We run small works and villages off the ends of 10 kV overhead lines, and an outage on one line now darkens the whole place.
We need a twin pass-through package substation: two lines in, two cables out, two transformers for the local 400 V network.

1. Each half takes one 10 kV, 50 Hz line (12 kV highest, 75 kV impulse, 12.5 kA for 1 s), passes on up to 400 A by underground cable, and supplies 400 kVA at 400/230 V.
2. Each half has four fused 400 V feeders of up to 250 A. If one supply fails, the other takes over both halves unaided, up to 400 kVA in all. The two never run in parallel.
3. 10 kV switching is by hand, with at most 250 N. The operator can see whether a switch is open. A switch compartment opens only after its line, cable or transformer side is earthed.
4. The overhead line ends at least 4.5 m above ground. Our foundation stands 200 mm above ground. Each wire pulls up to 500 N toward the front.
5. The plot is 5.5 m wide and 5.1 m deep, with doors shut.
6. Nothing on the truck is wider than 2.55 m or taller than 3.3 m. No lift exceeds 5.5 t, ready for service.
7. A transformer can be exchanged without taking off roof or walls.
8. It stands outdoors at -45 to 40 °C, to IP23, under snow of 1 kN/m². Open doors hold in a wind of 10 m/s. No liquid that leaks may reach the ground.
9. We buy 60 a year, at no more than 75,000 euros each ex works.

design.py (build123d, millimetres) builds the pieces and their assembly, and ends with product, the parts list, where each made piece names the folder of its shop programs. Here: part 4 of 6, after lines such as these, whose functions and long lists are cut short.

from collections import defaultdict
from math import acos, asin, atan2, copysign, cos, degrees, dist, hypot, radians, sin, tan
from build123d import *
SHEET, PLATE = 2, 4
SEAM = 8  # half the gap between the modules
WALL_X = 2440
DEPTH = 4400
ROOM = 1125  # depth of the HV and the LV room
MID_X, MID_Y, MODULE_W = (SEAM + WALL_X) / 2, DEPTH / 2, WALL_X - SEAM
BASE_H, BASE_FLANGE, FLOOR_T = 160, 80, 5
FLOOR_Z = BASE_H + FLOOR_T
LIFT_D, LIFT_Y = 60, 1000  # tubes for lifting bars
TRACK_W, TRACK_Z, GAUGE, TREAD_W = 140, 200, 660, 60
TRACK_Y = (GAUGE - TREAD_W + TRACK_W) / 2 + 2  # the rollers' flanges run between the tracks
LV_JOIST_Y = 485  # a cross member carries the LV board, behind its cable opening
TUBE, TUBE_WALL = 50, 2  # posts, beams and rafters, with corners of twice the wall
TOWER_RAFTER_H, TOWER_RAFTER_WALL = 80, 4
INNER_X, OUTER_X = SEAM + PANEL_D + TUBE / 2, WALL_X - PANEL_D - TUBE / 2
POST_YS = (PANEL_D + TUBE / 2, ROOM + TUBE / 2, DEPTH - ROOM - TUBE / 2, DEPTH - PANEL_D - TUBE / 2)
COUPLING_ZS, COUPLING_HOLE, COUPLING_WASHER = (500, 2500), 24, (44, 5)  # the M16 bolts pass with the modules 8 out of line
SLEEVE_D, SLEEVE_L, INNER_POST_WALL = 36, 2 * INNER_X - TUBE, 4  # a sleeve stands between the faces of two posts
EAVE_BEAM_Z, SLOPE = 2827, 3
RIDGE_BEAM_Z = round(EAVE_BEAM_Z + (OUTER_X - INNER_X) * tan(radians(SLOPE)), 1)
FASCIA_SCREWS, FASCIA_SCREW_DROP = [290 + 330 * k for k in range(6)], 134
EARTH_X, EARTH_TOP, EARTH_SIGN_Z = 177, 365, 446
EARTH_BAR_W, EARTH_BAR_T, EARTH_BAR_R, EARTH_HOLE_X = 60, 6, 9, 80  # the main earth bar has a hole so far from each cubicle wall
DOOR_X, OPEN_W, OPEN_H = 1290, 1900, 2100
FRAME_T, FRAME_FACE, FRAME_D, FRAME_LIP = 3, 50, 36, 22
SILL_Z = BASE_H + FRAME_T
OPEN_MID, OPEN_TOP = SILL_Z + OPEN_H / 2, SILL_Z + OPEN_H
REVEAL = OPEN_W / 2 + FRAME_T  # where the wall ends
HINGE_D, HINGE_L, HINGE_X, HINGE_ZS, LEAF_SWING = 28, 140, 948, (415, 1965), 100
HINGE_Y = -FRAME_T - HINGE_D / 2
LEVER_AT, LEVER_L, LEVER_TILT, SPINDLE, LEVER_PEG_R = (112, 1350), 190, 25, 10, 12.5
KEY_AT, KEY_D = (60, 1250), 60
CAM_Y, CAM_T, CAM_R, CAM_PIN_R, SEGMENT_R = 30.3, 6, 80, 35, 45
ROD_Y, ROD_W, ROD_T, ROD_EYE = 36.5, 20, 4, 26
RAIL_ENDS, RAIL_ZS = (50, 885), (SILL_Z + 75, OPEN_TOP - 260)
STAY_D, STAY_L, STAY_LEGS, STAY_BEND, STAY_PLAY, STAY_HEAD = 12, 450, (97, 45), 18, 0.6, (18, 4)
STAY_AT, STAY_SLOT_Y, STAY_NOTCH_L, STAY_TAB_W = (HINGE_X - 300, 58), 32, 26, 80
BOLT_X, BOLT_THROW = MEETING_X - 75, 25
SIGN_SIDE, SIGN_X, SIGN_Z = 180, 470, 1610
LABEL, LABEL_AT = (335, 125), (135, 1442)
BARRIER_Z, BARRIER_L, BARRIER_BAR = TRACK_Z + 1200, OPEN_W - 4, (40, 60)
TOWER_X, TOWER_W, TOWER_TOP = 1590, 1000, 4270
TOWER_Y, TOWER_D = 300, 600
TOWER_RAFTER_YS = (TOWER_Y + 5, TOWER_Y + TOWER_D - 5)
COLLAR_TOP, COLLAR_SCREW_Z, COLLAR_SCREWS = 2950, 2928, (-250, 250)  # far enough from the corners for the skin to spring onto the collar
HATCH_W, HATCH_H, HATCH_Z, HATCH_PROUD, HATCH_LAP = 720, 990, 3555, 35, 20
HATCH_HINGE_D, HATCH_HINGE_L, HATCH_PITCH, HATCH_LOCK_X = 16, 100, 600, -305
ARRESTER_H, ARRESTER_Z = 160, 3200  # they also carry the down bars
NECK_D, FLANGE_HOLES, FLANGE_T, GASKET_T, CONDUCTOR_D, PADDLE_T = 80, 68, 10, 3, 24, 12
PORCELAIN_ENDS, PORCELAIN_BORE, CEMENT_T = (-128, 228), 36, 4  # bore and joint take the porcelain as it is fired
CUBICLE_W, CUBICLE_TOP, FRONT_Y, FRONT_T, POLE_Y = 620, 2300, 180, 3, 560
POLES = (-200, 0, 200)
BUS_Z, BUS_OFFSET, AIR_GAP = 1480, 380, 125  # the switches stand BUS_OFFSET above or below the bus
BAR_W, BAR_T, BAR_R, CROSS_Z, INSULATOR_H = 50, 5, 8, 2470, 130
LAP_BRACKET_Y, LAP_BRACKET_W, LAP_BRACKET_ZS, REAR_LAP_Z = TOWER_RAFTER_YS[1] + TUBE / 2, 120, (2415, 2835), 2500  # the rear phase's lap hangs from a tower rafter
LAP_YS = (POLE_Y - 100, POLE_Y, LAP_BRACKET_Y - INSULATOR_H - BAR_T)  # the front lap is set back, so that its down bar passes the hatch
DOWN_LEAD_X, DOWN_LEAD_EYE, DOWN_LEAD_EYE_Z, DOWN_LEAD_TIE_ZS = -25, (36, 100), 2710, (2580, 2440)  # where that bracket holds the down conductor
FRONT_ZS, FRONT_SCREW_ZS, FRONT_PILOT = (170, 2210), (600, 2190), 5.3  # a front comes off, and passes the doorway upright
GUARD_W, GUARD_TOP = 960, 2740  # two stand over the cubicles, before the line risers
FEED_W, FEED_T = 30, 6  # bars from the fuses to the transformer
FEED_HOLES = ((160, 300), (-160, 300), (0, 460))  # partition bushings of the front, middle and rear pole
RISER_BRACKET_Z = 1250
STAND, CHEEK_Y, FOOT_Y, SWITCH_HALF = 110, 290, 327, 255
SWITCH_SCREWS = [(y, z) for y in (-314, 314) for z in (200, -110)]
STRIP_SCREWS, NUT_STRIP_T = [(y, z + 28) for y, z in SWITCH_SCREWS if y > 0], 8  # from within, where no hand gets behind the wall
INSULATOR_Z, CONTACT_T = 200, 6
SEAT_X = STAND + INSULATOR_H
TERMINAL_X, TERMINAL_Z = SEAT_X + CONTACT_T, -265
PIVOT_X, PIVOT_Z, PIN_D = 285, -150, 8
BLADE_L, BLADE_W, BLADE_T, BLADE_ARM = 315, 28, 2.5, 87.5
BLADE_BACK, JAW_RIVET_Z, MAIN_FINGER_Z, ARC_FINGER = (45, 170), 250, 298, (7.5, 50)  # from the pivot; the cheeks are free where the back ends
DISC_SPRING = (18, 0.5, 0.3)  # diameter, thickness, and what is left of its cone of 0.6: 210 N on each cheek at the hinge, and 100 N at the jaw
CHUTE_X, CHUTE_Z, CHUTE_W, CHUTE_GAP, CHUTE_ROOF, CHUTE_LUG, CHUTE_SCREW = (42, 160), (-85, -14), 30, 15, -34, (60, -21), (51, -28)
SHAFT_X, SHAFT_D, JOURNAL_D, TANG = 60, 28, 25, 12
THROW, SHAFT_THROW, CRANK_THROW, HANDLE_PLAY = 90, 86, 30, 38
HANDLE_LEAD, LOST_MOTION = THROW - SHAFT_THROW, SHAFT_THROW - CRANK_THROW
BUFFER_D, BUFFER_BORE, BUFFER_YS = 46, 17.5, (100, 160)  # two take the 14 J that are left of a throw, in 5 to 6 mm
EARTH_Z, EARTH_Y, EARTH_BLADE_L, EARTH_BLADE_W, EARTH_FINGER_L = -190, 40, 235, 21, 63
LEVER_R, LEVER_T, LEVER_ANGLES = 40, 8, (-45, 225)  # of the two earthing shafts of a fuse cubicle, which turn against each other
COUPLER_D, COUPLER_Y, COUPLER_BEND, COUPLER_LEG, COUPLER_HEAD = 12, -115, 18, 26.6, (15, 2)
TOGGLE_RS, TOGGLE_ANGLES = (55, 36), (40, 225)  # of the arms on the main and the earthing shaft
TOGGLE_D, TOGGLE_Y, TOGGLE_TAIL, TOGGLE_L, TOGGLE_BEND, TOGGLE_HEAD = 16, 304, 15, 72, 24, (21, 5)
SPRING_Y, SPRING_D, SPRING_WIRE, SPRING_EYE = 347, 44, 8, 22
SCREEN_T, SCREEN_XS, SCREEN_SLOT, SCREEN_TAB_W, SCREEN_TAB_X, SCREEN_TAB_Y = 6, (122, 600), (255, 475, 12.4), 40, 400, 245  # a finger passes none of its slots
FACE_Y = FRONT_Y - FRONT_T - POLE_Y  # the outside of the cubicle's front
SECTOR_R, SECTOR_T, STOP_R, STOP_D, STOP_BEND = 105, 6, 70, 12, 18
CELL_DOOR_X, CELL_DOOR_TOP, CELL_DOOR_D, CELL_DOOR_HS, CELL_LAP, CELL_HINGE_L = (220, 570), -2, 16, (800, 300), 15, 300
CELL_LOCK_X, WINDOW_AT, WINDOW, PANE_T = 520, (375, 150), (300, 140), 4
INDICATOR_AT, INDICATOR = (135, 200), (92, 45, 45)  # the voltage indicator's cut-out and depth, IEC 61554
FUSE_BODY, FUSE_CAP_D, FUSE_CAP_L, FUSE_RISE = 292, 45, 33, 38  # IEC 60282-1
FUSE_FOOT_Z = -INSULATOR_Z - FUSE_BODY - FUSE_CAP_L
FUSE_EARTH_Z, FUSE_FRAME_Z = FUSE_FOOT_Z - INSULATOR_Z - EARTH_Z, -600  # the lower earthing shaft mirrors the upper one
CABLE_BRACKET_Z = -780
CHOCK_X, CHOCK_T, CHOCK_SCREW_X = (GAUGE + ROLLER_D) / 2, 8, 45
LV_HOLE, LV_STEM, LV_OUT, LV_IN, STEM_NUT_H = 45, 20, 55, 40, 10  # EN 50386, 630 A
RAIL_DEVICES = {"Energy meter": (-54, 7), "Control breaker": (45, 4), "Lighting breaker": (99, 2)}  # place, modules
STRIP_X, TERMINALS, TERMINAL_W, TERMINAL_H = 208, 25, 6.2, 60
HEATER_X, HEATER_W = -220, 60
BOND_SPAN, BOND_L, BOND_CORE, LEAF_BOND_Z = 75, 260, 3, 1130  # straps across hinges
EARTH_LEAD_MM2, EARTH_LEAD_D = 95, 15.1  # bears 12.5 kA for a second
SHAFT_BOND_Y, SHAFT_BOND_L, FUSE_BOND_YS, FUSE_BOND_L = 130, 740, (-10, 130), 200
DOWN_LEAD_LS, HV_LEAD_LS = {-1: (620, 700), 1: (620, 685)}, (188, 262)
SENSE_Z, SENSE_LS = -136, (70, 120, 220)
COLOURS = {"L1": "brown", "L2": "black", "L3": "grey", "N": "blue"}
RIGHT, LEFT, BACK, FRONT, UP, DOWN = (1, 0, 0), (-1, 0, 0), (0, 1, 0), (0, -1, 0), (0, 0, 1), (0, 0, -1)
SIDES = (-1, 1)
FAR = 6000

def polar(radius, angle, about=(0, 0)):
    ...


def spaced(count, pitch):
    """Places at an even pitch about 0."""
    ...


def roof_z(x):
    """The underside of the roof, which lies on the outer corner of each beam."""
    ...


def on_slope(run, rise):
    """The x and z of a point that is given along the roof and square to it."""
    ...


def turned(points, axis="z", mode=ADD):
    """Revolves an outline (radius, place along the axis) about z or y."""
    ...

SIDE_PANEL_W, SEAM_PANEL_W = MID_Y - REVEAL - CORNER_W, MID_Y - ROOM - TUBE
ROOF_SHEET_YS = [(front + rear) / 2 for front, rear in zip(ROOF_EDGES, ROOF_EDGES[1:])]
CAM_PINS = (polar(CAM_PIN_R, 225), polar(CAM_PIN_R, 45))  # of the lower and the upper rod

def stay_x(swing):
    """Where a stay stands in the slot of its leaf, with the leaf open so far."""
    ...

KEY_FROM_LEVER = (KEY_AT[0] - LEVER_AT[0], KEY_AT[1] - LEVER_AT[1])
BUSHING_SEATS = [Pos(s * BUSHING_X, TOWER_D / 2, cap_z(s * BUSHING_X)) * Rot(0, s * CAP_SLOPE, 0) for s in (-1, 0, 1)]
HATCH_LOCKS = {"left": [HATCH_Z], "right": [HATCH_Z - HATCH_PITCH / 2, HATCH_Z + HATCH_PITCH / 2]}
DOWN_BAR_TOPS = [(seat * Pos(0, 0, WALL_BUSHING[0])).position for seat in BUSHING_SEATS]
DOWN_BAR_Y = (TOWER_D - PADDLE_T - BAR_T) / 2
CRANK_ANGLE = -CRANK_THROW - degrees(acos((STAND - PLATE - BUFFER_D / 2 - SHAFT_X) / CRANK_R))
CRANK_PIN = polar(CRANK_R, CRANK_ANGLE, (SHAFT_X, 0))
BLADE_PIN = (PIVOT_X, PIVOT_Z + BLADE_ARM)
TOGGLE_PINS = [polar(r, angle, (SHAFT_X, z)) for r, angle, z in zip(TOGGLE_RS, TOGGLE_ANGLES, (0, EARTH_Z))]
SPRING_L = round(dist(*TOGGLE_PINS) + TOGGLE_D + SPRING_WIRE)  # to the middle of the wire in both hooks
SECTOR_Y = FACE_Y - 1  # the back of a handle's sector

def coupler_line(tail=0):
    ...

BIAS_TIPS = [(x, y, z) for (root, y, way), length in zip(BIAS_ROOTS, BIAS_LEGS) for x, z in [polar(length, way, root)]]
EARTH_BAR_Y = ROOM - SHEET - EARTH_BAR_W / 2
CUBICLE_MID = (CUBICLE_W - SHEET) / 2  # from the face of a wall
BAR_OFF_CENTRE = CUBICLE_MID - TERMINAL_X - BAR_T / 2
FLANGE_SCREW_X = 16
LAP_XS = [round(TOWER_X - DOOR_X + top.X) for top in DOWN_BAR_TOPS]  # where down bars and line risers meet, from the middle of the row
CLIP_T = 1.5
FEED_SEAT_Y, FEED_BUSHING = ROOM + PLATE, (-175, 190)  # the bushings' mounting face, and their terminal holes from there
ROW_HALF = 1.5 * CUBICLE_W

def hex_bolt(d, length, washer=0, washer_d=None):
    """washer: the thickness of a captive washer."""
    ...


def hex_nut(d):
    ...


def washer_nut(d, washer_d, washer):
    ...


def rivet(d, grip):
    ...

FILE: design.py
def make_short_screw():
    return hex_bolt(8, 12, 2)


def make_long_screw():
    return hex_bolt(8, 20, 2)


def make_terminal_bolt():
    return hex_bolt(10, 12, 2.5)


def make_bolt_m10():
    return hex_bolt(10, 25, 2.5)


def make_pen_bolt():
    """Takes the bar, a lug's palm of 7 on either side, and its nut."""
    return hex_bolt(12, 45, 3)


def make_pen_nut():
    return washer_nut(12, 28, 3)


def make_bolt_m12():
    return hex_bolt(12, 30, 3)


def make_bolt_m16():
    return hex_bolt(16, 200)


def make_coupling_bolt():
    return hex_bolt(16, 200, *COUPLING_WASHER[::-1])


def make_coupling_nut():
    return washer_nut(16, *COUPLING_WASHER)


def make_tie_bolt():
    return hex_bolt(12, 530)


def make_nut_m12():
    return hex_nut(12)


def make_nut_m16():
    return hex_nut(16)


def make_stem_nut():
    return washer_nut(LV_STEM, 38, 3)


def make_conductor_nut():
    return washer_nut(CONDUCTOR_D, 56, 4)


def make_gland_nut():
    return hex_nut(24)


def make_pivot_rivet():
    return rivet(PIN_D, 11)


def make_contact_rivet():
    """It is set against its own shoulder, so only the springs press on the blade. Rivet, washer and both disc springs are drawn in one"""
    (d, t, cone), r, grip = DISC_SPRING, PIN_D / 2, CONTACT_T + 2 * BLADE_T
    end = [(0, 3.5), (5, 3.5), (6, 2.5), (6, t + cone), (d / 2, t), (d / 2, 0), (d / 2 - t, 0), (r, cone)]
    with BuildPart() as part:
        turned([*end, *[(u, -grip - v) for u, v in reversed(end)]])
    return part.part


def make_tapping_screw():
    with BuildPart() as part:
        turned([(0, -13), (0.5, -13), (2.4, -9.2), (2.4, 0), (4.55, 0), (4.55, 4, 2), (0, 4)])
    return part.part


# ---------------------------------------------------------------- layout: where each copy goes, how it gets there and what holds it
PLACES, BODIES = defaultdict(list), defaultdict(list, frame=[])
JOINS, JOINTS, LOOPS, STOPS, SPRINGS, HARNESSES = [], [], [], [], [], []
OUT_OF_WAY, OFF_WALL = {}, (0, -FAR, FAR / 2)  # where the leaves of each door go while pieces pass it
ON_WALL = Rot(90, 0, 0)  # stands a flat piece up, with its top toward -y
ENDS = (Location(), Pos(0, DEPTH, 0) * Rot(0, 0, 180))  # the rear of the housing is its front turned round
HANDS = {-1: "left", 1: "right"}
# Each down bar leaves its place by tilting about a point (y, z), and then by moves (y, z).
DOWN_BAR_WAYS = (((0, 3100), 16, [(0, -100), (-40, 0), (-190, 650)]), ((200, 3100), 16, [(0, -80), (-40, 0), (-200, 700)]), ((500, 2400), 9, [(0, -30), (-150, 0), (-105, 660)]))
ON_RAIL = {"Panel heater": HEATER_X, **{piece: x for piece, (x, _) in RAIL_DEVICES.items()}, "Terminal strip": STRIP_X}
WIRED_AS = {"Panel heater": "heater", "Energy meter": "energy", "Control breaker": "control", "Lighting breaker": "lighting", "Terminal strip": "strip", "Panel meter": "meter", "Transfer relay": "relay"}


def facing(point, way):
    return Location(Plane(point, z_dir=way))


def swung(angle):
    """Turns x toward z."""
    return Rot(0, -angle, 0)


def flipped(hand, t):
    """A flat piece serves the other hand turned over."""
    return Location() if hand > 0 else Pos(0, 0, t) * Rot(0, 180, 0)


class Stage:
    """Steps of assembly, given in a frame of their own. Joins are named as weld=..., glue=... with the copies that they go to."""

    def __init__(self, frame=Location(), steps=None, body=None, cleared=None):
        self.frame, self.steps, self.body, self.cleared = frame, [] if steps is None else steps, body, cleared or {}

    def at(self, place):
        return Stage(self.frame * place, self.steps, self.body, self.cleared)

    def on(self, body):
        return Stage(self.frame, self.steps, body, self.cleared)

    def through(self, *doors):
        """These doors stand open for its steps."""
        return Stage(self.frame, self.steps, self.body, {copy: OUT_OF_WAY[door] for door in doors for body in BODIES if body.startswith(door) for copy in BODIES[body]})

    def aside(self):
        return Stage(self.frame, [], self.body)

    def point(self, p):
        return [round(v, 4) for v in (self.frame * Pos(*p)).position]

    def way(self, v):
        return [round(a - b, 4) for a, b in zip(self.point(v), self.point((0, 0, 0)))]

    def copy(self, piece, place=Location(), **joins):
        PLACES[piece].append(self.frame * place)
        name = f"{piece}-{len(PLACES[piece])}"
        if self.body:
            BODIES[self.body].append(name)
        for kind, others in joins.items():
            JOINS.extend([name, other, kind] for other in ([others] if isinstance(others, str) else others))
        return name

    def step(self, names, come, travel, **words):
        """come: the way that it comes from, or a list of moves from its place outward."""
        way = {"path": [self.way(move) for move in come]} if isinstance(come, list) else {"from": self.way(come), "travel": travel}
        self.steps.append({"put": names, **way, **({"aside": self.cleared} if self.cleared else {}), **words})
        return names

    def put(self, piece, place=Location(), come=UP, travel=100, **joins):
        return self.step([self.copy(piece, place, **joins)], come, travel)[0]

    def many(self, piece, places, come=UP, travel=100, **joins):
        return self.step([self.copy(piece, place, **joins) for place in places], come, travel)

    def screws(self, piece, points, out, travel=35, then=(), **joins):
        """Pieces whose z points the way out; then: the moves that lead on from there."""
        return self.many(piece, [facing(p, out) for p in points], [tuple(travel * v for v in out), *then] if then else out, travel, **joins)

    def fit(self, name, group, come=UP, travel=100):
        self.steps.append({"group": name, "steps": group.steps})
        self.step([f"@{name}"], come, travel)

    def joint(self, name, on, at, axis, limits, kind="hinge", **words):
        """The body that it moves has the same name."""
        JOINTS.append({"name": name, "type": kind, "on": on, "moves": name, "at": self.point(at), "axis": self.way(axis), **({"range": limits} if limits else {}), **words})

    def loop(self, between, at, axis=BACK, **words):
        LOOPS.append({"between": between, "at": self.point(at), "axis": self.way(axis), **words})

    def end(self, on, by, at, out, row=None, **words):
        """Where wires end on a copy."""
        return {"on": on, "by": by, "at": self.point(at), "out": self.way(Vector(out).normalized()), **({"row": self.way(Vector(row).normalized())} if row else {}), **words}

    def hold(self, at, along, **words):
        return {**words, "at": self.point(at), "along": self.way(along)}


def stops(joint, between, *values):
    STOPS.extend({"joint": joint, "at": value, "between": between} for value in values)


def opened(door):
    """The moves that open a double door, in their order."""
    return [{f"{door} key": 180}, {f"{door} lever": 90}, {f"{door} active leaf": LEAF_SWING}, {f"{door} {end} bolt": BOLT_THROW for end in ("lower", "upper")}, {f"{door} passive leaf": LEAF_SWING}]


def earthed(switch):
    """The moves that open a cubicle, in their order. The shaft's angle counts from the crank, and the handle's from the shaft, which the spring throws ahead of it."""
    handle = f"{switch} switch"
    return [{handle: HANDLE_LEAD, f"{switch} shaft": LOST_MOTION}, {handle: HANDLE_LEAD - CRANK_THROW, f"{switch} crank": CRANK_THROW}, {handle: HANDLE_LEAD},
            {f"{switch} earthing": THROW}, {f"{switch} lock": 90}, {f"{switch} cubicle door": 90}]


def together(moves):
    return {joint: value for move in moves for joint, value in move.items()}


def harness(name, after, **lists):
    HARNESSES.append({"name": name, **({"after": after} if after else {}), **lists})


def strung(holds):
    """A run from hold to hold: each length is the chord, and more as the holds stand askew to it."""
    names = list(holds)
    run = names[:1]
    for a, b in zip(names, names[1:]):
        chord = Vector(holds[b]["at"]) - Vector(holds[a]["at"])
        askew = [radians(90 - abs(90 - chord.get_angle(Vector(holds[name]["along"])))) for name in (a, b)]
        run += [round(chord.length * (1 + (askew[0] ** 2 + askew[1] ** 2) / 9)), b]
    return run


def bond(name, after, mm2, first, last, length, *points):
    """A flexible earth strap."""
    harness(f"{name} bond", after, ends={"a": first, "b": last}, runs=[["a", length, *points, "b"]], wires=[["PE", "a.1", "b.1", f"{mm2} mm2 flex green-yellow", 0]])


def lead(name, after, net, wire, amps, first, last, run, **holds):
    """A single core."""
    harness(name, after, ends={"a": first, "b": last}, holds=holds, runs=[["a", *run, "b"]], wires=[[net, "a.1", "b.1", wire, amps]])


def door_bond(face, name, frame, edge, skin, inside, z, after):
    """Hangs in a loop from the edge (x, y) of the opening to the inside of the door."""
    (x, y), down = edge, -face.way(UP)[2]
    inward = -1 if x > 0 else 1
    ends = face.end(frame, "weld", (x, y, z), (inward, 0, 2 * down)), face.end(skin, "weld", (x + inward * BOND_SPAN, inside + BOND_CORE / 2, z), (0, 1, 2 * down))
    bond(name, after, 6, *ends, BOND_L, face.point((x + inward * BOND_SPAN / 2, y, z + down * 0.4 * BOND_L)))

def build_steelwork(site, side):
    """Base, floors, frame and partitions of one module. Gives the copies that later work is joined to."""
    module, ends = site.at(ENDS[side < 0]), [(site.at(ENDS[0]), side), (site.at(ENDS[1]), -side)]
    inner = module.put("Base side rail", Pos(SEAM, MID_Y))
    *cross, joist = [end.put("Cross member", Pos(hand * MID_X, y) * Rot(0, 0, -90), (hand, 0, 0), weld=inner) for (end, hand), y in zip([*ends, ends[1]], (ROOM + TUBE, ROOM + TUBE, LV_JOIST_Y))]
    tray = module.put("Oil tray", Pos(MID_X, MID_Y), RIGHT, DEPTH, weld=[inner, *cross])
    tracks = module.many("Track", [Pos(MID_X, MID_Y + s * TRACK_Y) for s in SIDES], RIGHT, DEPTH, weld=inner)
    outer = module.put("Base side rail", Pos(WALL_X, MID_Y) * Rot(0, 0, 180), RIGHT, weld=[*cross, joist, tray, *tracks])
    sills = [end.put("Base end rail", Pos(hand * MID_X, 0) * Rot(0, 0, 90), FRONT, weld=[inner, outer]) for end, hand in ends]
    module.screws("Lifting tube", [(SEAM, y, BASE_H / 2) for y in (LIFT_Y, DEPTH - LIFT_Y)], RIGHT, WALL_X + 50, weld=[inner, outer])
    module.put("Wheel chock", Pos(DOOR_X - CHOCK_X, MID_Y, TRACK_Z) * Rot(0, 0, 180), weld=tracks)
    floors = [end.put(piece, Pos(0, 0, BASE_H) * flipped(hand, FLOOR_T), weld=[inner, outer, sill, *members])
              for (end, hand), piece, sill, members in zip(ends, ("HV floor", "LV floor"), sills, ([cross[0]], [cross[1], joist]))]
    posts, beams = [], []
    for piece, x, rail, top in (("Inner post", INNER_X, inner, RIDGE_BEAM_Z), ("Outer post", OUTER_X, outer, EAVE_BEAM_Z)):
        posts.append(site.many(piece, [Pos(side * x, y, BASE_H) * Rot(0, 0, 180 * (side < 0)) for y in POST_YS], weld=rail))
        beams.append(module.put("Roof beam", Pos(x, MID_Y, top - TUBE / 2), weld=posts[-1]))
    for k in (0, -1) * (side < 0):
        site.screws("Coupling sleeve", [(-SLEEVE_L / 2, POST_YS[k], z) for z in COUPLING_ZS], RIGHT, weld=posts[0][k])
    middle = (INNER_X + OUTER_X) / 2
    lie = lambda y, height: Pos(0, y) * Rot(0, 0, 180 * (side < 0)) * Pos(middle, 0, roof_z(middle) - height / 2 / cos(radians(SLOPE))) * Rot(0, SLOPE, 0)
    rafters = site.many("Rafter", [lie(y, TUBE) for y in sorted([*POST_YS, MID_Y])], weld=beams)
    bearers = site.many("Tower rafter", [lie(y, TOWER_RAFTER_H) for y in TOWER_RAFTER_YS], weld=beams)
    partitions = []
    for k, ((end, hand), piece) in enumerate(zip(ends, ("HV partition", "LV partition"))):
        place, lift = Pos(0, ROOM) * ON_WALL * flipped(hand, SHEET), [(0, 0, FLOOR_T), (0, -100, 0)]
        first = end.put("Inner partition", place, [*lift, (hand * 100, 0, 0), (0, 0, 3000)], weld=[posts[0][1 + k], rafters[1 + 2 * k], cross[k]])
        partitions.append((first, end.put(piece, place, lift, weld=[posts[1][1 + k], rafters[1 + 2 * k], cross[k], first])))
    return {"rails": (inner, outer), "sills": sills, "floors": floors, "beams": beams, "rafters": rafters, "tower rafters": bearers, "partitions": partitions, "outer posts": posts[1], "tracks": tracks[::side]}


def build_skin(site, side, steel):
    """Walls and roof of one module. Gives, for each doorway, what lies to its right, above it, to its left and under it; and the panels that take the lamps."""
    module, (inner, outer), doorways, corners, panels, overhead = site.at(ENDS[side < 0]), steel["rails"], [], [], [], []
    for k, hand in enumerate((side, -side)):
        end, sill, word = site.at(ENDS[k]), steel["sills"][k], HANDS[hand].title()
        corners.append(end.put("Corner pier", Pos(hand * WALL_X, 0) * Rot(0, 0, -90 * (hand < 0)), (hand, -1, 0), weld=[sill, outer, steel["beams"][1]]))
        pier = end.put(f"{word} seam pier", come=FRONT, weld=[sill, steel["rafters"][4 * k]])
        gable = end.put("Rear gable", Pos(hand * DOOR_X, 0), FRONT, weld=[pier, corners[-1]]) if k else end.put(f"{word} inner gable", come=FRONT, weld=pier)
        overhead.append(gable if k else end.put(f"{word} outer gable", come=FRONT, weld=[gable, corners[-1]]))
        left, right = (pier, corners[-1])[::hand]
        doorways.append((right, gable, left, sill))
        panels.append(pier)
    wall, jambs = module.at(Pos(WALL_X, MID_Y) * Rot(0, 0, 90)), {}
    for s, neighbour in zip(SIDES, corners[::side]):
        jambs[s] = wall.put("Side panel", Pos(s * (REVEAL + SIDE_PANEL_W / 2), 0), FRONT, weld=[outer, steel["beams"][1], neighbour])
    doorways.append((jambs[1], wall.put("Side lintel", come=FRONT, weld=list(jambs.values())), jambs[-1], outer))
    for x in (-SEAM_PANEL_W, 0):
        module.at(Pos(SEAM, MID_Y) * Rot(0, 0, -90)).put("Seam panel", Pos(x, 0), FRONT, weld=[inner, steel["beams"][0]])
    roof, turn = site.at(Pos(0, 0, roof_z(0)) * Rot(0, side * SLOPE, 0)), Rot(0, 0, 180 * (side < 0))
    word = HANDS[side].title()
    sheets = [roof.put(f"{word} front roof sheet", Pos(0, ROOF_SHEET_YS[0]), travel=200, weld=steel["rafters"][:2] + steel["tower rafters"] + steel["beams"])]
    for k, (piece, lie) in enumerate((("Middle roof sheet", turn), ("Plain roof sheet", turn), (f"{word} rear roof sheet", Rot())), 1):
        sheets.append(roof.put(piece, Pos(0, ROOF_SHEET_YS[k]) * lie, travel=200, weld=[sheets[-1], steel["rafters"][k + 1], *steel["beams"]]))  # the seam is welded tight over its reliefs
    collar = Pos(side * TOWER_X, TOWER_Y + TOWER_D / 2) * turn
    site.put("Eave collar", collar, weld=[sheets[0], site.put("Ridge collar", collar, weld=sheets[0])])
    for k, hand in enumerate((side, -side)):
        end = site.at(ENDS[k])
        end.put(f"{HANDS[hand].title()} fascia", Pos(0, 0, roof_z(0)) * Rot(0, hand * SLOPE, 0), FRONT, 150, weld=[sheets[-k], *[panels[k], overhead[k]] * k])
        if not k:  # the rear fascias are plug-welded through their holes
            end.screws("Tapping screw", [(hand * x, -SHEET, z) for x, z in (on_slope(run, -FASCIA_SCREW_DROP) for run in FASCIA_SCREWS)], FRONT, 120)
        end.put("Corner trim", Pos(hand * WALL_X, 0) * Rot(0, 0, -90 * (hand < 0)), FRONT, 300, weld=corners[k])
    site.put("Earth terminal", Pos(side * EARTH_X, 0, BASE_H), FRONT, weld=[steel["sills"][0], panels[0]])
    return doorways, [*overhead, doorways[2][1]]


def build_door(opening, name, doorway, louvred=False):
    """A door set is hung in its frame on the bench, and welded into the wall as one. Gives what its last fittings go onto."""
    wall, members, OUT_OF_WAY[name] = opening.aside(), [], opening.way(OFF_WALL)
    for k, neighbour in enumerate(doorway):
        place = Pos(0, 0, OPEN_MID) * swung(90 * k) * Pos((OPEN_H if k % 2 else OPEN_W) / 2, 0)
        members.append(wall.put(("Door jamb", "Door transom", "Door jamb", "Door sill")[k], place, FRONT, weld=neighbour))
    hooks = [wall.put("Barrier hook", Pos(s * (OPEN_W / 2 - 13), FRAME_D, BARRIER_Z), BACK, weld=members[1 - s]) for s in SIDES * louvred]
    moves, leaves, rails = opened(name), {}, {}
    for s, kind, jamb in ((-1, "passive", members[2]), (1, "active", members[0])):
        body = f"{name} {kind} leaf"
        bench = wall.on(body).aside()
        skin = leaves[s] = bench.put(f"Louvred {kind} leaf" if louvred else f"{kind.title()} leaf")
        rails[s] = body, bench.put(f"{kind.title()} stay rail", Pos(0, 0, RAIL_ZS[0]), BACK, weld=skin)
        if s > 0:
            bench.put("Top rail", Pos(0, 0, RAIL_ZS[1]), BACK, weld=skin)
            boss = bench.put("Lever boss", Pos(LEVER_AT[0], 0, LEVER_AT[1]), FRONT, weld=skin)
        for z in HINGE_ZS:
            hinge = bench.at(Pos(s * HINGE_X, HINGE_Y, z))
            hinge.step([hinge.on(None).copy("Hinge pin", Rot(0, 0, 90 * (s < 0)), weld=jamb), hinge.copy("Hinge socket", Rot(0, 0, 90 * (s > 0)), weld=skin)], FRONT, 50)
        wall.fit(body, bench, FRONT, 200)
        wall.joint(body, "frame", (s * HINGE_X, HINGE_Y, HINGE_ZS[0]), (0, 0, s), [0, LEAF_SWING], after=together(moves[:2] if s > 0 else moves[:4]))
        door_bond(wall, body, jamb, (s * (OPEN_W / 2 - FRAME_LIP), FRAME_D - FRAME_T / 2), skin, SHEET - FRAME_T, LEAF_BOND_Z, f"@{body}")
    active, lever, key = f"{name} active leaf", f"{name} lever", f"{name} key"
    lock = wall.at(Pos(KEY_AT[0], 0, KEY_AT[1]) * swung(degrees(atan2(-KEY_FROM_LEVER[1], -KEY_FROM_LEVER[0]))))
    lock.joint(key, active, (0, 0, 0), BACK, None, holds_by=lock.step([lock.on(active).copy("Key lock case", weld=leaves[1]), lock.on(key).copy("Key lock plug")], BACK, 40))
    spindle = wall.at(Pos(LEVER_AT[0], 0, LEVER_AT[1])).on(lever)
    stops(lever, [spindle.put("Door lever", swung(LEVER_TILT), FRONT), boss], 0, 90)
    spindle.put("Door cam", Pos(0, CAM_Y), BACK, 30)
    spindle.screws("Cam screw", [(0, CAM_Y + CAM_T, 0)], BACK, 25)
    spindle.joint(lever, active, (0, 0, 0), BACK, [0, 90], after=moves[0], holds_by="hand")
    for s, end, (x, z), rail_z, edge in zip(SIDES, ("lower", "upper"), CAM_PINS, RAIL_ZS, (SILL_Z, OPEN_TOP)):
        rod, bolt, turn = f"{name} {end} rod", f"{name} {end} bolt", swung(180 * (s < 0))
        spindle.on(rod).put(f"{end.title()} locking rod", Pos(x, ROD_Y, z) * turn, [(0, 0, -s * 280), (0, 30, 0)])
        spindle.screws("Pivot rivet", [(x, CAM_Y + 11, z)], BACK, 25)
        spindle.joint(rod, lever, (x, ROD_Y, z), BACK, None)
        wall.loop([rod, active], (LEVER_AT[0] + x, ROD_Y + ROD_T / 2, rail_z), type="slot", along=UP)
        shoot = wall.at(Pos(BOLT_X, 0, edge) * turn)
        pair = shoot.step([shoot.on(f"{name} passive leaf").copy("Shoot bolt case", weld=leaves[-1]), shoot.on(bolt).copy("Shoot bolt")], BACK, 60)
        shoot.joint(bolt, f"{name} passive leaf", (0, FRAME_D + 6.3, -80), DOWN, [0, BOLT_THROW], "slide", holds_by=pair)
        stops(bolt, pair, 0, BOLT_THROW)
    opening.fit(f"{name} door set", wall, FRONT, 300)
    return name, members, hooks, leaves, rails


def finish_door(opening, name, members, hooks, leaves, rails):
    """Seal, barrier, stays and signs come when the paint is dry and the gear is in."""
    doorway = opening.through(name)
    seal = doorway.put("Door seal", Pos(0, FRAME_D - FRAME_T, OPEN_MID) * ON_WALL, FRONT, 150, glue=members)
    if hooks:
        bar, tilt = doorway.copy("Barrier bar", Pos(0, FRAME_D + 28, BARRIER_Z), rests=hooks), {"at": opening.point((-BARRIER_L / 2, 0, BARRIER_Z)), "axis": opening.way(FRONT), "angle": 16}
        doorway.step([bar], [(0, 0, 100), (45, 0, 0), (0, -300, 0)], None, turn=tilt)
    for s, (body, rail) in rails.items():
        build_stay(doorway, s, body, rail, BASE_H if hooks else FLOOR_Z)
        stops(body, [leaves[s], seal], 0)
    for s, (body, _) in rails.items() if "HV" in name else ():
        opening.on(body).put("Warning sign", Pos(s * SIGN_X, -FRAME_T, SIGN_Z) * ON_WALL, FRONT, glue=leaves[s])
        if s > 0:
            opening.on(body).put("Door plate", Pos(LABEL_AT[0], -FRAME_T, LABEL_AT[1]) * ON_WALL, FRONT, glue=leaves[s])


def build_stay(opening, s, door, rail, floor_z):
    name, pivot, slider = f"{door} stay", (s * STAY_AT[0], STAY_AT[1]), (s * stay_x(0), STAY_SLOT_Y)
    stay = opening.on(name).copy("Door stay", Pos(*pivot, floor_z) * Rot(0, 0, degrees(atan2(slider[1] - pivot[1], slider[0] - pivot[0]))))
    opening.step([stay], [(0, 0, STAY_LEGS[1]), (0, -300, 0)], None)
    opening.joint(name, "frame", (*pivot, SILL_Z + FRAME_LIP + 2 * FRAME_T), UP, None, lifts_off=True)
    opening.loop([door, name], (*slider, RAIL_ZS[0]), UP, type="slot", along=opening.way(RIGHT))
    stops(door, [rail, stay], LEAF_SWING)


def build_wall_bushing(seat, name):
    bench = seat.aside()
    porcelain = bench.put("Wall bushing porcelain")
    flange = bench.put("Wall bushing flange", come=DOWN, travel=200)
    bench.steps.append({"put": [bench.copy("Wall bushing cement", Pos(0, 0, GASKET_T), glue=[porcelain, flange])], "in_place": "poured"})
    bench.put("Wall bushing seal", Pos(0, 0, PORCELAIN_ENDS[1]))
    bench.put("Wall bushing conductor", travel=430)
    bench.screws("Conductor nut", [(0, 0, PORCELAIN_ENDS[0])], DOWN, 80)
    seat.fit(name, bench, UP, 220)
    seat.screws("Long screw", [(s * FLANGE_HOLES, 0, GASKET_T + FLANGE_T) for s in SIDES], UP, 22)


def build_cam_lock(face, kind, name, door, skin, then=()):
    pair = face.step([face.on(door).copy(f"{kind} lock case", weld=skin), face.on(name).copy(f"{kind} lock tongue")], [(0, 80, 0), *then], None)
    face.joint(name, door, (0, 0, 0), BACK, [0, 90], holds_by=pair)


def build_down_bars(hatch, row, side):
    """They go in through the hatch, foot first, once the tower is seated and bolted."""
    for phase, word in ((2, "Rear"), (1, "Middle"), (0, "Front")):
        top, (centre, tilt, moves) = DOWN_BAR_TOPS[phase], DOWN_BAR_WAYS[phase]
        bar = hatch.copy(f"{word} down bar", Pos(side * top.X, DOWN_BAR_Y, top.Z))
        hatch.step([bar], [(0, y, z) for y, z in (*moves, (-700, 0))], None, turn={"at": hatch.point((0, *centre)), "axis": RIGHT, "angle": tilt})
        for z in (top.Z, ARRESTER_Z):
            hatch.screws("Bolt M10", [(side * top.X, DOWN_BAR_Y - BAR_T / 2, z)], FRONT, 60, then=[(0, 0, HATCH_Z - z), (0, -TOWER_D, 0)])
        (y, z), out = ((LAP_YS[phase] - BAR_T, REAR_LAP_Z), FRONT) if phase == 2 else ((LAP_YS[phase], CROSS_Z + 1.5 * BAR_T), UP)
        row.screws("Bolt M10", [(side * LAP_XS[phase], y, z)], out, then=[(0, FRONT_Y - 60 - y, 0), (0, 0, -320), (0, -300, 0)])


def build_tower(site, side, steel, earth_end):
    hand, body = HANDS[side], f"{HANDS[side]} tower door"
    roof = site.at(Pos(side * TOWER_X, TOWER_Y))
    tower = roof.aside()
    back = tower.put(f"{hand.title()} tower back", Pos(0, TOWER_D) * Rot(0, 0, 180))
    bracket_y = DOWN_BAR_Y + BAR_T / 2 + ARRESTER_H
    bracket = tower.put("Tower bracket", Pos(0, bracket_y, ARRESTER_Z), FRONT, TOWER_D, weld=back)
    front = tower.put(f"{hand.title()} tower front", come=FRONT, weld=back)
    tower.put("Tower cap", weld=[front, back])
    tower.put("Tower drip strip", Pos(0, 0, HATCH_Z + HATCH_H / 2 + 70), FRONT, weld=front)
    tower.put("Padlock lug", Pos(-HATCH_W / 2 - PLATE - 2, 0, HATCH_Z - 30), FRONT, weld=front)
    bench, axis = tower.on(body).aside(), ((HATCH_W + HATCH_HINGE_D) / 2, -HATCH_HINGE_D / 2)
    skin = bench.put(f"{hand.title()} tower door")
    bench.put("Padlock lug", Pos(-HATCH_W / 2, -0.5, HATCH_Z - 30), LEFT, weld=skin)
    for s in SIDES:
        hinge = bench.at(Pos(*axis, HATCH_Z + s * HATCH_PITCH / 2))
        hinge.step([hinge.on(None).copy("Small hinge pin", weld=front), hinge.copy("Small hinge socket", Rot(0, 0, 180), weld=skin)], RIGHT, 50)
    tower.fit(body, bench, FRONT)
    door_bond(tower, body, front, (HATCH_W / 2 - HATCH_LAP, SHEET / 2), skin, SHEET - HATCH_PROUD, HATCH_Z, f"@{body}")
    for k, z in enumerate(HATCH_LOCKS[hand], 1):
        build_cam_lock(tower.at(Pos(HATCH_LOCK_X, -HATCH_PROUD, z)), "Tower", f"{hand} tower lock {k}", body, skin, [(0, 0, EAVE_BEAM_Z - z - 50)])
    tower.on(body).put("Tower sign", Pos(0, -HATCH_PROUD, HATCH_Z) * ON_WALL, FRONT, glue=skin)
    OUT_OF_WAY[f"{hand} tower"] = tower.way(OFF_WALL)
    hatch = tower.through(f"{hand} tower")
    for k, seat in enumerate(BUSHING_SEATS, 1):
        tower.at(seat).put("Wall bushing gasket")
        build_wall_bushing(tower.at(seat), f"{hand} line bushing {k}")
    hatch.screws("Surge arrester", [(top.X, bracket_y, ARRESTER_Z) for top in DOWN_BAR_TOPS], FRONT)
    seal = hatch.put("Tower door seal", Pos(0, 0, HATCH_Z) * ON_WALL, FRONT, glue=front)
    tower.joint(body, "frame", (*axis, HATCH_Z), UP, [0, 100], after={f"{hand} tower lock {k + 1}": 90 for k in range(len(HATCH_LOCKS[hand]))})
    stops(body, [skin, seal], 0)
    roof.fit(f"{hand} tower", tower, UP, 600)
    roof.screws("Terminal bolt", [(x, 0, COLLAR_SCREW_Z) for x in COLLAR_SCREWS], FRONT)
    bolts = roof.screws("Terminal bolt", [(x, TOWER_D, COLLAR_SCREW_Z) for x in COLLAR_SCREWS], BACK)
    row, x = site.through(f"{hand} HV").at(Pos(side * DOOR_X, 0)), side * LAP_XS[2] + DOWN_LEAD_X
    ties = {f"tie{k}": row.hold((x, LAP_BRACKET_Y + PLATE + EARTH_LEAD_D / 2, z), UP, tie=steel["lap bracket"]) for k, z in enumerate(DOWN_LEAD_TIE_ZS)}
    root = row.end(bracket, "weld", (x, TOWER_Y + bracket_y + 22, ARRESTER_Z - 40 - PLATE / 2), DOWN)  # an exothermic weld
    lead(f"{hand} down conductor", bolts[-1], "PE", f"{EARTH_LEAD_MM2} mm2 flex green-yellow", 0, root, earth_end,
         [DOWN_LEAD_LS[side][0], row.point((x, LAP_BRACKET_Y - TUBE - 25, DOWN_LEAD_EYE_Z + 80)), row.point((x, LAP_BRACKET_Y, DOWN_LEAD_EYE_Z)), *strung(ties), DOWN_LEAD_LS[side][1]], **ties)
    build_down_bars(roof.through(f"{hand} tower"), row, side)
    fronts = row.at(Pos(FLANGE_SCREW_X, FRONT_Y - FRONT_T))
    for s in SIDES:
        fronts.put("Line guard", Pos(s * GUARD_W / 2, 0), [(0, 0, 30), (0, -112, 0), (-s * 100, 0, 0), (0, 0, OPEN_TOP - GUARD_TOP - 80), (0, -300, 0)])
    fronts.screws("Front screw", [(x, -SHEET, FRONT_SCREW_ZS[1]) for x in spaced(4, CUBICLE_W)], FRONT)


def build_fuse_earthing(jig, name, upper):
    """A second shaft earths the transformer's side of the fuses, in the same move. Gives that shaft."""
    earth, coupler, lower, (near, far) = f"{name} earthing", f"{name} coupler", f"{name} fuse earthing", coupler_line()[1:3]
    ys = [COUPLER_Y + s * (COUPLER_BEND + LEVER_T / 2) for s in SIDES]
    jig.put("Earthing lever", Pos(SHAFT_X, ys[0], EARTH_Z) * swung(LEVER_ANGLES[0]), FRONT, 300, weld=upper)
    jig.many("Earthing blade", [Pos(SHAFT_X, y + EARTH_Y, EARTH_Z) for y in POLES], DOWN, solder=upper)
    jig.on(coupler).put("Earthing coupler", come=BACK, travel=25)
    axis = jig.at(Pos(SHAFT_X, 0, FUSE_EARTH_Z)).on(lower).aside()
    bar = axis.put("Fuse earthing shaft")
    axis.put("Earthing lever", Pos(0, ys[1]) * swung(LEVER_ANGLES[1]), FRONT, 300, weld=bar)
    axis.many("Earthing blade", [Pos(0, y - EARTH_Y) * Rot(180, 0, 0) for y in POLES], solder=bar)
    jig.fit(f"{lower} set", axis, BACK, 25)
    jig.joint(coupler, earth, (near[0], ys[0], near[2]), BACK, None)
    jig.joint(lower, "frame", (SHAFT_X, 0, FUSE_EARTH_Z), BACK, None)
    jig.loop([coupler, lower], (far[0], ys[1], far[2]))
    return bar


def build_switch_drive(bench, name, kind):
    """Frame, shafts and springs. Gives the copies that the rest goes onto."""
    main, earth, crank, fused = f"{name} shaft", f"{name} earthing", f"{name} crank", kind == "transformer"
    parts = {"frame": bench.put("Fuse switch frame" if fused else "Switch frame")}
    parts["rib"] = bench.put("Frame rib", come=LEFT, travel=120, weld=parts["frame"])
    jig = bench.at(Pos(SHAFT_X, 0)).on(main).aside()
    parts["crank"] = jig.on(crank).put("Switch crank", swung(CRANK_ANGLE))
    dog = jig.at(swung(CRANK_ANGLE)).put("Drive dog", come=RIGHT)
    if kind == "incoming":
        SPRINGS.append({"copy": jig.on(None).put("Bias spring", come=DOWN), "from": ["frame", jig.point(BIAS_TIPS[0])], "to": [crank, jig.point(BIAS_TIPS[1])]})
    parts["shaft"] = jig.put("Switch shaft", swung(TOGGLE_ANGLES[0]), FRONT, 600, weld=dog)
    bench.fit(f"{main} set", jig, LEFT, 150)
    jig = bench.on(earth).aside()
    parts["earthing"] = jig.put("Switch shaft", Pos(SHAFT_X, 0, EARTH_Z) * swung(TOGGLE_ANGLES[1]))
    if fused:
        parts["fuse earthing"] = build_fuse_earthing(jig, name, parts["earthing"])
    else:  # the blades are silver-brazed, with their fingers kept cool
        jig.many("Earthing blade", [Pos(SHAFT_X, y + EARTH_Y, EARTH_Z) for y in POLES], DOWN, solder=parts["earthing"])
    bench.fit(f"{earth} set", jig, LEFT, 150)
    for s in SIDES:
        bench.screws("Shaft bush", [(SHAFT_X, s * CHEEK_Y, z) for z in (0, EARTH_Z, *[FUSE_EARTH_Z] * fused)], (0, s, 0), 130, glue=parts["frame"])
    for word, piece, z, angle in zip(("shaft", "earthing"), ("Main toggle arm", "Earthing toggle arm"), (0, EARTH_Z), TOGGLE_ANGLES):
        bench.on(f"{name} {word}").at(Pos(SHAFT_X, TOGGLE_Y, z) * swung(angle)).put(piece, come=RIGHT, travel=30, weld=parts[word])
    bench.joint(crank, "frame", (SHAFT_X, 0, 0), FRONT, [0, CRANK_THROW])
    bench.joint(main, crank, (SHAFT_X, 0, 0), FRONT, [0, LOST_MOTION])
    bench.joint(earth, "frame", (SHAFT_X, 0, EARTH_Z), FRONT, [0, THROW], after=together(earthed(name)[:3]))
    stops(main, [dog, parts["crank"]], 0, LOST_MOTION)
    (x0, z0), (x1, z1) = TOGGLE_PINS
    middle = Pos((x0 + x1) / 2, SPRING_Y, (z0 + z1) / 2) * swung(degrees(atan2(x0 - x1, z1 - z0)))
    spring = bench.put("Toggle spring", middle * Pos(0, 0, -SPRING_L / 2), BACK, 60)
    SPRINGS.append({"copy": spring, "from": [main, bench.point((x0, SPRING_Y, z0))], "to": [earth, bench.point((x1, SPRING_Y, z1))]})
    return parts


def build_switch(cell, name, kind, up):
    """It is built and set on the bench. The dowels keep that setting when a bolt comes out for a bar or a fuse clip."""
    crank, bench, cheek = f"{name} crank", cell.aside(), -CONTACT_T / 2 - BLADE_T
    parts = build_switch_drive(bench, name, kind)
    posts = lambda piece, z: bench.many(piece, [Pos(STAND, y, z) * Rot(0, 90, 0) for y in POLES], RIGHT, 35)
    bench.put("Bus screen", come=RIGHT, travel=150, glue=parts["frame"])
    for z in (INSULATOR_Z, *[FUSE_FOOT_Z] * (kind == "transformer")):
        posts("Contact insulator", z)
    parts["posts"] = posts("Sensing insulator" if kind == "incoming" else "Contact insulator", -INSULATOR_Z)
    slant = degrees(atan2(BLADE_PIN[1] - CRANK_PIN[1], BLADE_PIN[0] - CRANK_PIN[0]))
    for k, y in enumerate(POLES, 1):
        pole, blade, link = bench.at(Pos(0, y)), f"{name} blade {k}", f"{name} link {k}"
        pole.put("Hinge contact", Pos(SEAT_X, 0, -INSULATOR_Z), RIGHT)
        head = pole.at(Pos(SEAT_X, 0, INSULATOR_Z))
        head.put("Fixed contact", come=RIGHT)
        if kind == "outgoing":
            pole.screws("Bolt M10", [(TERMINAL_X, 0, -INSULATOR_Z)], RIGHT)
        head.put("Arc chute", come=RIGHT)
        head.screws("Chute screw", [(CHUTE_SCREW[0], -CHUTE_W / 2, CHUTE_SCREW[1])], FRONT)
        pole.on(link).at(Pos(CRANK_PIN[0], 0, CRANK_PIN[1]) * swung(slant)).put("Insulating link", come=RIGHT, travel=110)
        pole.on(blade).put("Switch blade", Pos(PIVOT_X, 0, PIVOT_Z), [(135, 0, 0), (0, 0, -200)])
        pole.on(blade).screws("Pivot rivet", [(PIVOT_X, cheek, BLADE_PIN[1])], FRONT)
        pole.on(blade).screws("Contact rivet", [(PIVOT_X, cheek, PIVOT_Z + z) for z in (0, JAW_RIVET_Z)], FRONT)
        pole.joint(link, crank, (CRANK_PIN[0], 0, CRANK_PIN[1]), BACK, None)
        pole.joint(blade, "frame", (PIVOT_X, 0, PIVOT_Z), BACK, None)
        pole.loop([link, blade], (BLADE_PIN[0], 0, BLADE_PIN[1]))
    buffers = bench.on(crank).many("Crank buffer", [facing((CRANK_PIN[0], s * BUFFER_YS[0], CRANK_PIN[1]), (0, s, 0)) for s in SIDES], [(0, 0, 45), (-100, 0, 0)])
    bench.on(crank).put("Crank pin", Pos(CRANK_PIN[0], 0, CRANK_PIN[1]), FRONT, 560, stake=parts["crank"], press=buffers)
    stops(crank, [buffers[0], parts["rib"]], 0)
    stops(crank, [buffers[0], parts["frame"]], CRANK_THROW)
    cell.fit(f"{name} switch", bench, [(FLANGE_SCREW_X if up > 0 else SHEET, 0, 0), (0, -100, 0), *[(0, 0, 60)] * (up < 0), (0, -ROOM, 0)])
    walled_in = name == "right incoming"
    cell.screws("Short screw", [(-SHEET, y, z) for y, z in SWITCH_SCREWS if y < 0 or not walled_in], LEFT, then=[(0, -160, 0), (150, 0, 0), (0, -200, 0)] * walled_in)
    if walled_in:
        cell.screws("Long screw", [(PLATE, y, z) for y, z in STRIP_SCREWS], RIGHT, 500, then=[(0, -ROOM, 0)])
    (x, z), lug = polar(SHAFT_D / 2, TOGGLE_ANGLES[1], (SHAFT_X, 0)), earth_lug(cell, EARTH_HOLE_X, up)
    loop = [(SHAFT_X / 2, POLES[2], -SWITCH_HALF - 90), (EARTH_HOLE_X, SPRING_Y + 80, -SWITCH_HALF)]
    bond(f"{name} earthing", lug["on"], EARTH_LEAD_MM2, cell.end(parts["earthing"], "weld", (x, SHAFT_BOND_Y, EARTH_Z + z), (-1, 1, -1)), lug, SHAFT_BOND_L, *map(cell.point, loop))  # an exothermic weld
    if kind == "transformer":
        ends = cell.end(parts["fuse earthing"], "weld", (x, FUSE_BOND_YS[0], FUSE_EARTH_Z + z), (-1, 2, -1)), cell.end(parts["frame"], "weld", (STAND - 40, FUSE_BOND_YS[1], FUSE_FRAME_Z + PLATE / 2), (-1, -1, 0))
        bond(f"{name} fuse earthing", lug["on"], 25, *ends, FUSE_BOND_L)
    return parts


def earth_lug(cell, x, up):
    """A bolt in the earth bar, on the door's side of the screen."""
    at = (x, EARTH_BAR_Y - POLE_Y, -EARTH_BAR_T if up > 0 else SCREEN_T)
    bolt, = cell.screws("Terminal bolt", [at], DOWN, then=[(SCREEN_SLOT[1] - x, 0, 0), (0, -ROOM, 0)])
    return cell.end(bolt, "ring M10", at, FRONT, DOWN)


def build_cubicle_front(cell, name, bay, up, room_door):
    kind, height, door, moves = ("Feeder", "Incomer")[up < 0], CELL_DOOR_HS[up < 0], f"{name} cubicle door", earthed(name)
    face, middle = cell.at(Pos(0, FACE_Y)), sum(CELL_DOOR_X) / 2
    bench, axis = face.aside(), (CELL_DOOR_X[0] - CELL_DOOR_D / 2, -CELL_DOOR_D / 2, CELL_DOOR_TOP - height / 2)
    front = bench.put(f"{kind} front")
    bow = bench.put("Stop bow", come=BACK, weld=front)
    skin = bench.on(door).put(f"{kind} door", come=FRONT)
    hinge = bench.step([bench.copy("Long hinge pin", Pos(*axis) * Rot(0, 0, 90), weld=front), bench.on(door).copy("Long hinge socket", Pos(*axis) * Rot(0, 0, -90), weld=skin)], FRONT, 50)
    door_bond(bench.at(Pos(middle, 0)), door, front, (CELL_DOOR_X[0] + CELL_LAP - middle, FRONT_T / 2), skin, SHEET - CELL_DOOR_D, axis[2], hinge[0])
    build_cam_lock(bench.at(Pos(CELL_LOCK_X, -CELL_DOOR_D, axis[2]) * swung(180)), "Cubicle", f"{name} lock", door, skin)
    bench.put("Inspection window", Pos(WINDOW_AT[0], FRONT_T + PANE_T, WINDOW_AT[1]) * ON_WALL, BACK, glue=front)
    face.fit(f"{name} front", bench, [(0, -80, 0), (-bay * up * 30, 0, up * 28), (0, -300, 0)])
    face.joint(door, "frame", axis, DOWN, [0, 90], after=together(opened(room_door) + moves[:-1]))
    stops(door, [skin, front], 0)
    return front, bow


def build_handles(cell, name, bow, shaft):
    """The switch handle's screw is drawn up only until its spring washer keeps the handle where it is left."""
    main, earth = (cell.at(Pos(SHAFT_X, SECTOR_Y, z)).on(f"{name} {word}") for word, z in (("shaft", 0), ("earthing", EARTH_Z)))
    switch, play = f"{name} switch", [HANDLE_LEAD - HANDLE_PLAY, HANDLE_LEAD]
    handle, bar = main.on(switch).put("Switch handle", come=FRONT, travel=30), earth.put("Earthing handle", come=FRONT, travel=30)
    screw, _ = (axis.screws("Handle screw", [(0, -SECTOR_T, 0)], FRONT)[0] for axis in (main, earth))
    main.joint(switch, main.body, (0, 0, 0), FRONT, play, after={main.body: LOST_MOTION}, holds_by=[screw, handle])
    stops(switch, [handle, shaft], *play)
    stops(earth.body, [bar, bow], 0, THROW)


def wire_indicator(cell, name, switch, front):
    """A pair of wires from the foot of each insulator on the line side."""
    (x, z), (_, high, depth), r = INDICATOR_AT, INDICATOR, 3.5
    indicator = cell.put("Voltage indicator", Pos(x, FACE_Y, z), FRONT, snap=front)
    holds = {f"clip{k}": cell.hold((STAND + r, y - 60, SENSE_Z), BACK, by="glue", on=switch["frame"]) for k, y in enumerate(POLES)}
    ends = {f"post{k}": cell.end(post, "solder", (STAND + 10, *polar(26, 135, (y, -INSULATOR_Z))), (0, -1, 1), (0, 1, 1), pitch=4) for k, (y, post) in enumerate(zip(POLES, switch["posts"]))}
    runs = [strung(holds), *([f"post{k}", SENSE_LS[0], f"clip{k}"] for k in range(len(POLES))), {"via": ["clip0", SENSE_LS[1], "cheek", SENSE_LS[2], "lamps"], "cover": "sleeve"}]
    holds["cheek"] = cell.hold((STAND - 20, -CHEEK_Y - r, -40), UP, by="glue", on=switch["frame"])
    ends["lamps"] = cell.end(indicator, "pluggable 5.08 6", (x - 28, FACE_Y + depth - 12, z - high / 2), DOWN, RIGHT, after=indicator)
    wires = [[net, f"post{k}.{pin}", f"lamps.{2 * k + pin}", f"0.75 mm2 {shade}", 0.001] for k, (phase, colour) in zip(range(len(POLES)), COLOURS.items())
             for pin, net, shade in ((1, f"sense {phase}", colour), (2, "sense return", "white"))]
    harness(f"{name} indicator leads", f"@{name} incoming switch", ends=ends, holds=holds, runs=runs, wires=wires)


def hv_cells(site, side):
    """The bay of each switch, its frame, and which way up it stands. The incomer is fed from above, and stands on its head."""
    place = lambda bay, up: (bay, site.at(Pos(side * DOOR_X + bay * CUBICLE_W - up * CUBICLE_MID, POLE_Y, BUS_Z - up * BUS_OFFSET) * swung(180 * (up < 0))), up)
    return {"outgoing": place(-side, 1), "transformer": place(0, 1), "incoming": place(side, -1)}


def weld_cubicles(site, side, steel):
    row, cells, floor, (inner, partition) = site.at(Pos(side * DOOR_X, 0)), hv_cells(site, side), steel["floors"][0], steel["partitions"][0]
    row.put("Earth bar", Pos(0, EARTH_BAR_Y) * Rot(0, 0, 180 * (side < 0)), FRONT, weld=[floor, inner, partition])
    walls = row.step([row.copy("Cubicle wall" if 0 < k < 3 else "Cubicle end wall", Pos(k * CUBICLE_W - ROW_HALF, 0), weld=[floor, inner if k == 3 * (side < 0) else partition]) for k in range(4)], FRONT, ROOM + 100)
    if side > 0:
        cells["incoming"][1].put("Nut strip", come=LEFT, weld=walls[3])
    row.put("Line bracket", weld=walls[1:3])
    steel["lap bracket"] = row.put("Lap bracket", Pos(side * LAP_XS[2], LAP_BRACKET_Y), BACK, weld=steel["tower rafters"][1])
    row.put("Bushing plate", Pos(0, ROOM + PLATE) * ON_WALL, BACK, weld=partition)
    row.put("Riser bracket", Pos(0, ROOM, RISER_BRACKET_Z) * Rot(0, 0, 90), BACK, weld=partition)
    cells["outgoing"][1].put("Cable bracket", Pos(0, 0, CABLE_BRACKET_Z), RIGHT, weld=walls[1 - side])

def build_hv_gear(site, side, steel):
    """Gives the end of the tower's down conductor on the earth bar."""
    row, hand, cells = site.at(Pos(side * DOOR_X, 0)), HANDS[side], hv_cells(site, side)
    row.put("Cable seal", Pos(-side * CUBICLE_W, POLE_Y, FLOOR_Z) * Rot(0, 0, 90), [(0, 0, 50), (0, -ROOM, 0)], glue=steel["floors"][0])
    behind = row.through(f"{hand} side")
    behind.many("Partition bushing", [Pos(x, FEED_SEAT_Y, z) * Rot(-90, 0, 0) for x, z in FEED_HOLES], BACK, 400)
    behind.screws("Post insulator", [(x, ROOM + STAND, RISER_BRACKET_Z) for x, _ in FEED_HOLES], BACK, 400)
    switches = {kind: build_switch(cell, f"{hand} {kind}", kind, up) for kind, (_, cell, up) in cells.items()}
    fused = cells["transformer"][1]
    for x, y in zip(LAP_XS[:2], LAP_YS):
        row.screws("Post insulator", [(side * x, y, CROSS_Z - BAR_T / 2 - INSULATOR_H)], UP, then=[(0, FRONT_Y / 2 - y, 0), (0, 0, -300), (0, -300, 0)])
    row.screws("Post insulator", [(side * LAP_XS[2], LAP_BRACKET_Y, REAR_LAP_Z)], FRONT, LAP_BRACKET_Y - FRONT_Y - 30, then=[(0, 0, -320), (0, -400, 0)])
    down_lug = earth_lug(cells["incoming"][1], 2 * CUBICLE_MID - EARTH_HOLE_X, -1)
    for phase, word in ((2, "Rear"), (1, "Middle"), (0, "Front")):
        y = POLES[phase]
        pole = row.at(Pos(0, POLE_Y + y))
        jig = pole.aside()
        bus = jig.put(f"{hand.title()} HV busbar", Pos(0, 0, BUS_Z) * Rot(0, 0, 180 * (side < 0)))
        jig.put("Bus tee", Pos(-BAR_OFF_CENTRE, 0, BUS_Z - BUS_OFFSET + INSULATOR_Z), DOWN, weld=bus)
        pole.fit(f"{hand} {word.lower()} bus", jig, FRONT, ROOM)
        over = [(-10, 0, 10), (0, FRONT_Y / 2 - POLE_Y - y, 0), (0, 0, -300), (0, -300, 0)]
        pole.put(f"{hand.title()} {word.lower()} line riser", Pos(side * CUBICLE_W + BAR_OFF_CENTRE, 0, BUS_Z + BUS_OFFSET + INSULATOR_Z), over)
        for _, cell, up in cells.values():
            cell.screws("Bolt M10", [(TERMINAL_X + BAR_T, y, s * INSULATOR_Z) for s in sorted({1, up})], RIGHT, 120, then=[(0, -ROOM, 0)])
        pole.put(f"{word} fuse tail", come=[(10, 0, 0), (0, 0, 10), (0, -ROOM, 0)])
        row.screws("Bolt M10", [(FEED_HOLES[phase][0], FEED_SEAT_Y + FEED_BUSHING[0], FEED_HOLES[phase][1] + PADDLE_T / 2 + FEED_T)], UP, then=[(0, -ROOM, 0)])
        clips = fused.many("Fuse clip", [Pos(TERMINAL_X, y, z) for z in (-INSULATOR_Z, FUSE_FOOT_Z)], RIGHT)
        fused.screws("Bolt M10", [(TERMINAL_X + CLIP_T, y, z) for z in (-INSULATOR_Z, FUSE_FOOT_Z)], RIGHT, 120, then=[(0, -ROOM, 0)])
        fused.put("HV fuse", Pos(TERMINAL_X + FUSE_RISE, y, (FUSE_FOOT_Z - INSULATOR_Z) / 2), RIGHT, snap=clips)
    fronts = {}
    for kind, (bay, cell, up) in reversed(cells.items()):
        fronts[kind] = build_cubicle_front(cell, f"{hand} {kind}", bay, up, f"{hand} HV")
        if kind == "incoming":  # its plug is reached from the next cubicle, which is still open
            wire_indicator(cell, hand, switches[kind], fronts[kind][0])
    row.screws("Front screw", [(x + FLANGE_SCREW_X, FRONT_Y - FRONT_T, FRONT_SCREW_ZS[0]) for x in spaced(4, CUBICLE_W)], FRONT)
    for kind, (_, cell, _) in cells.items():
        build_handles(cell, f"{hand} {kind}", fronts[kind][1], switches[kind]["shaft"])
    return down_lug
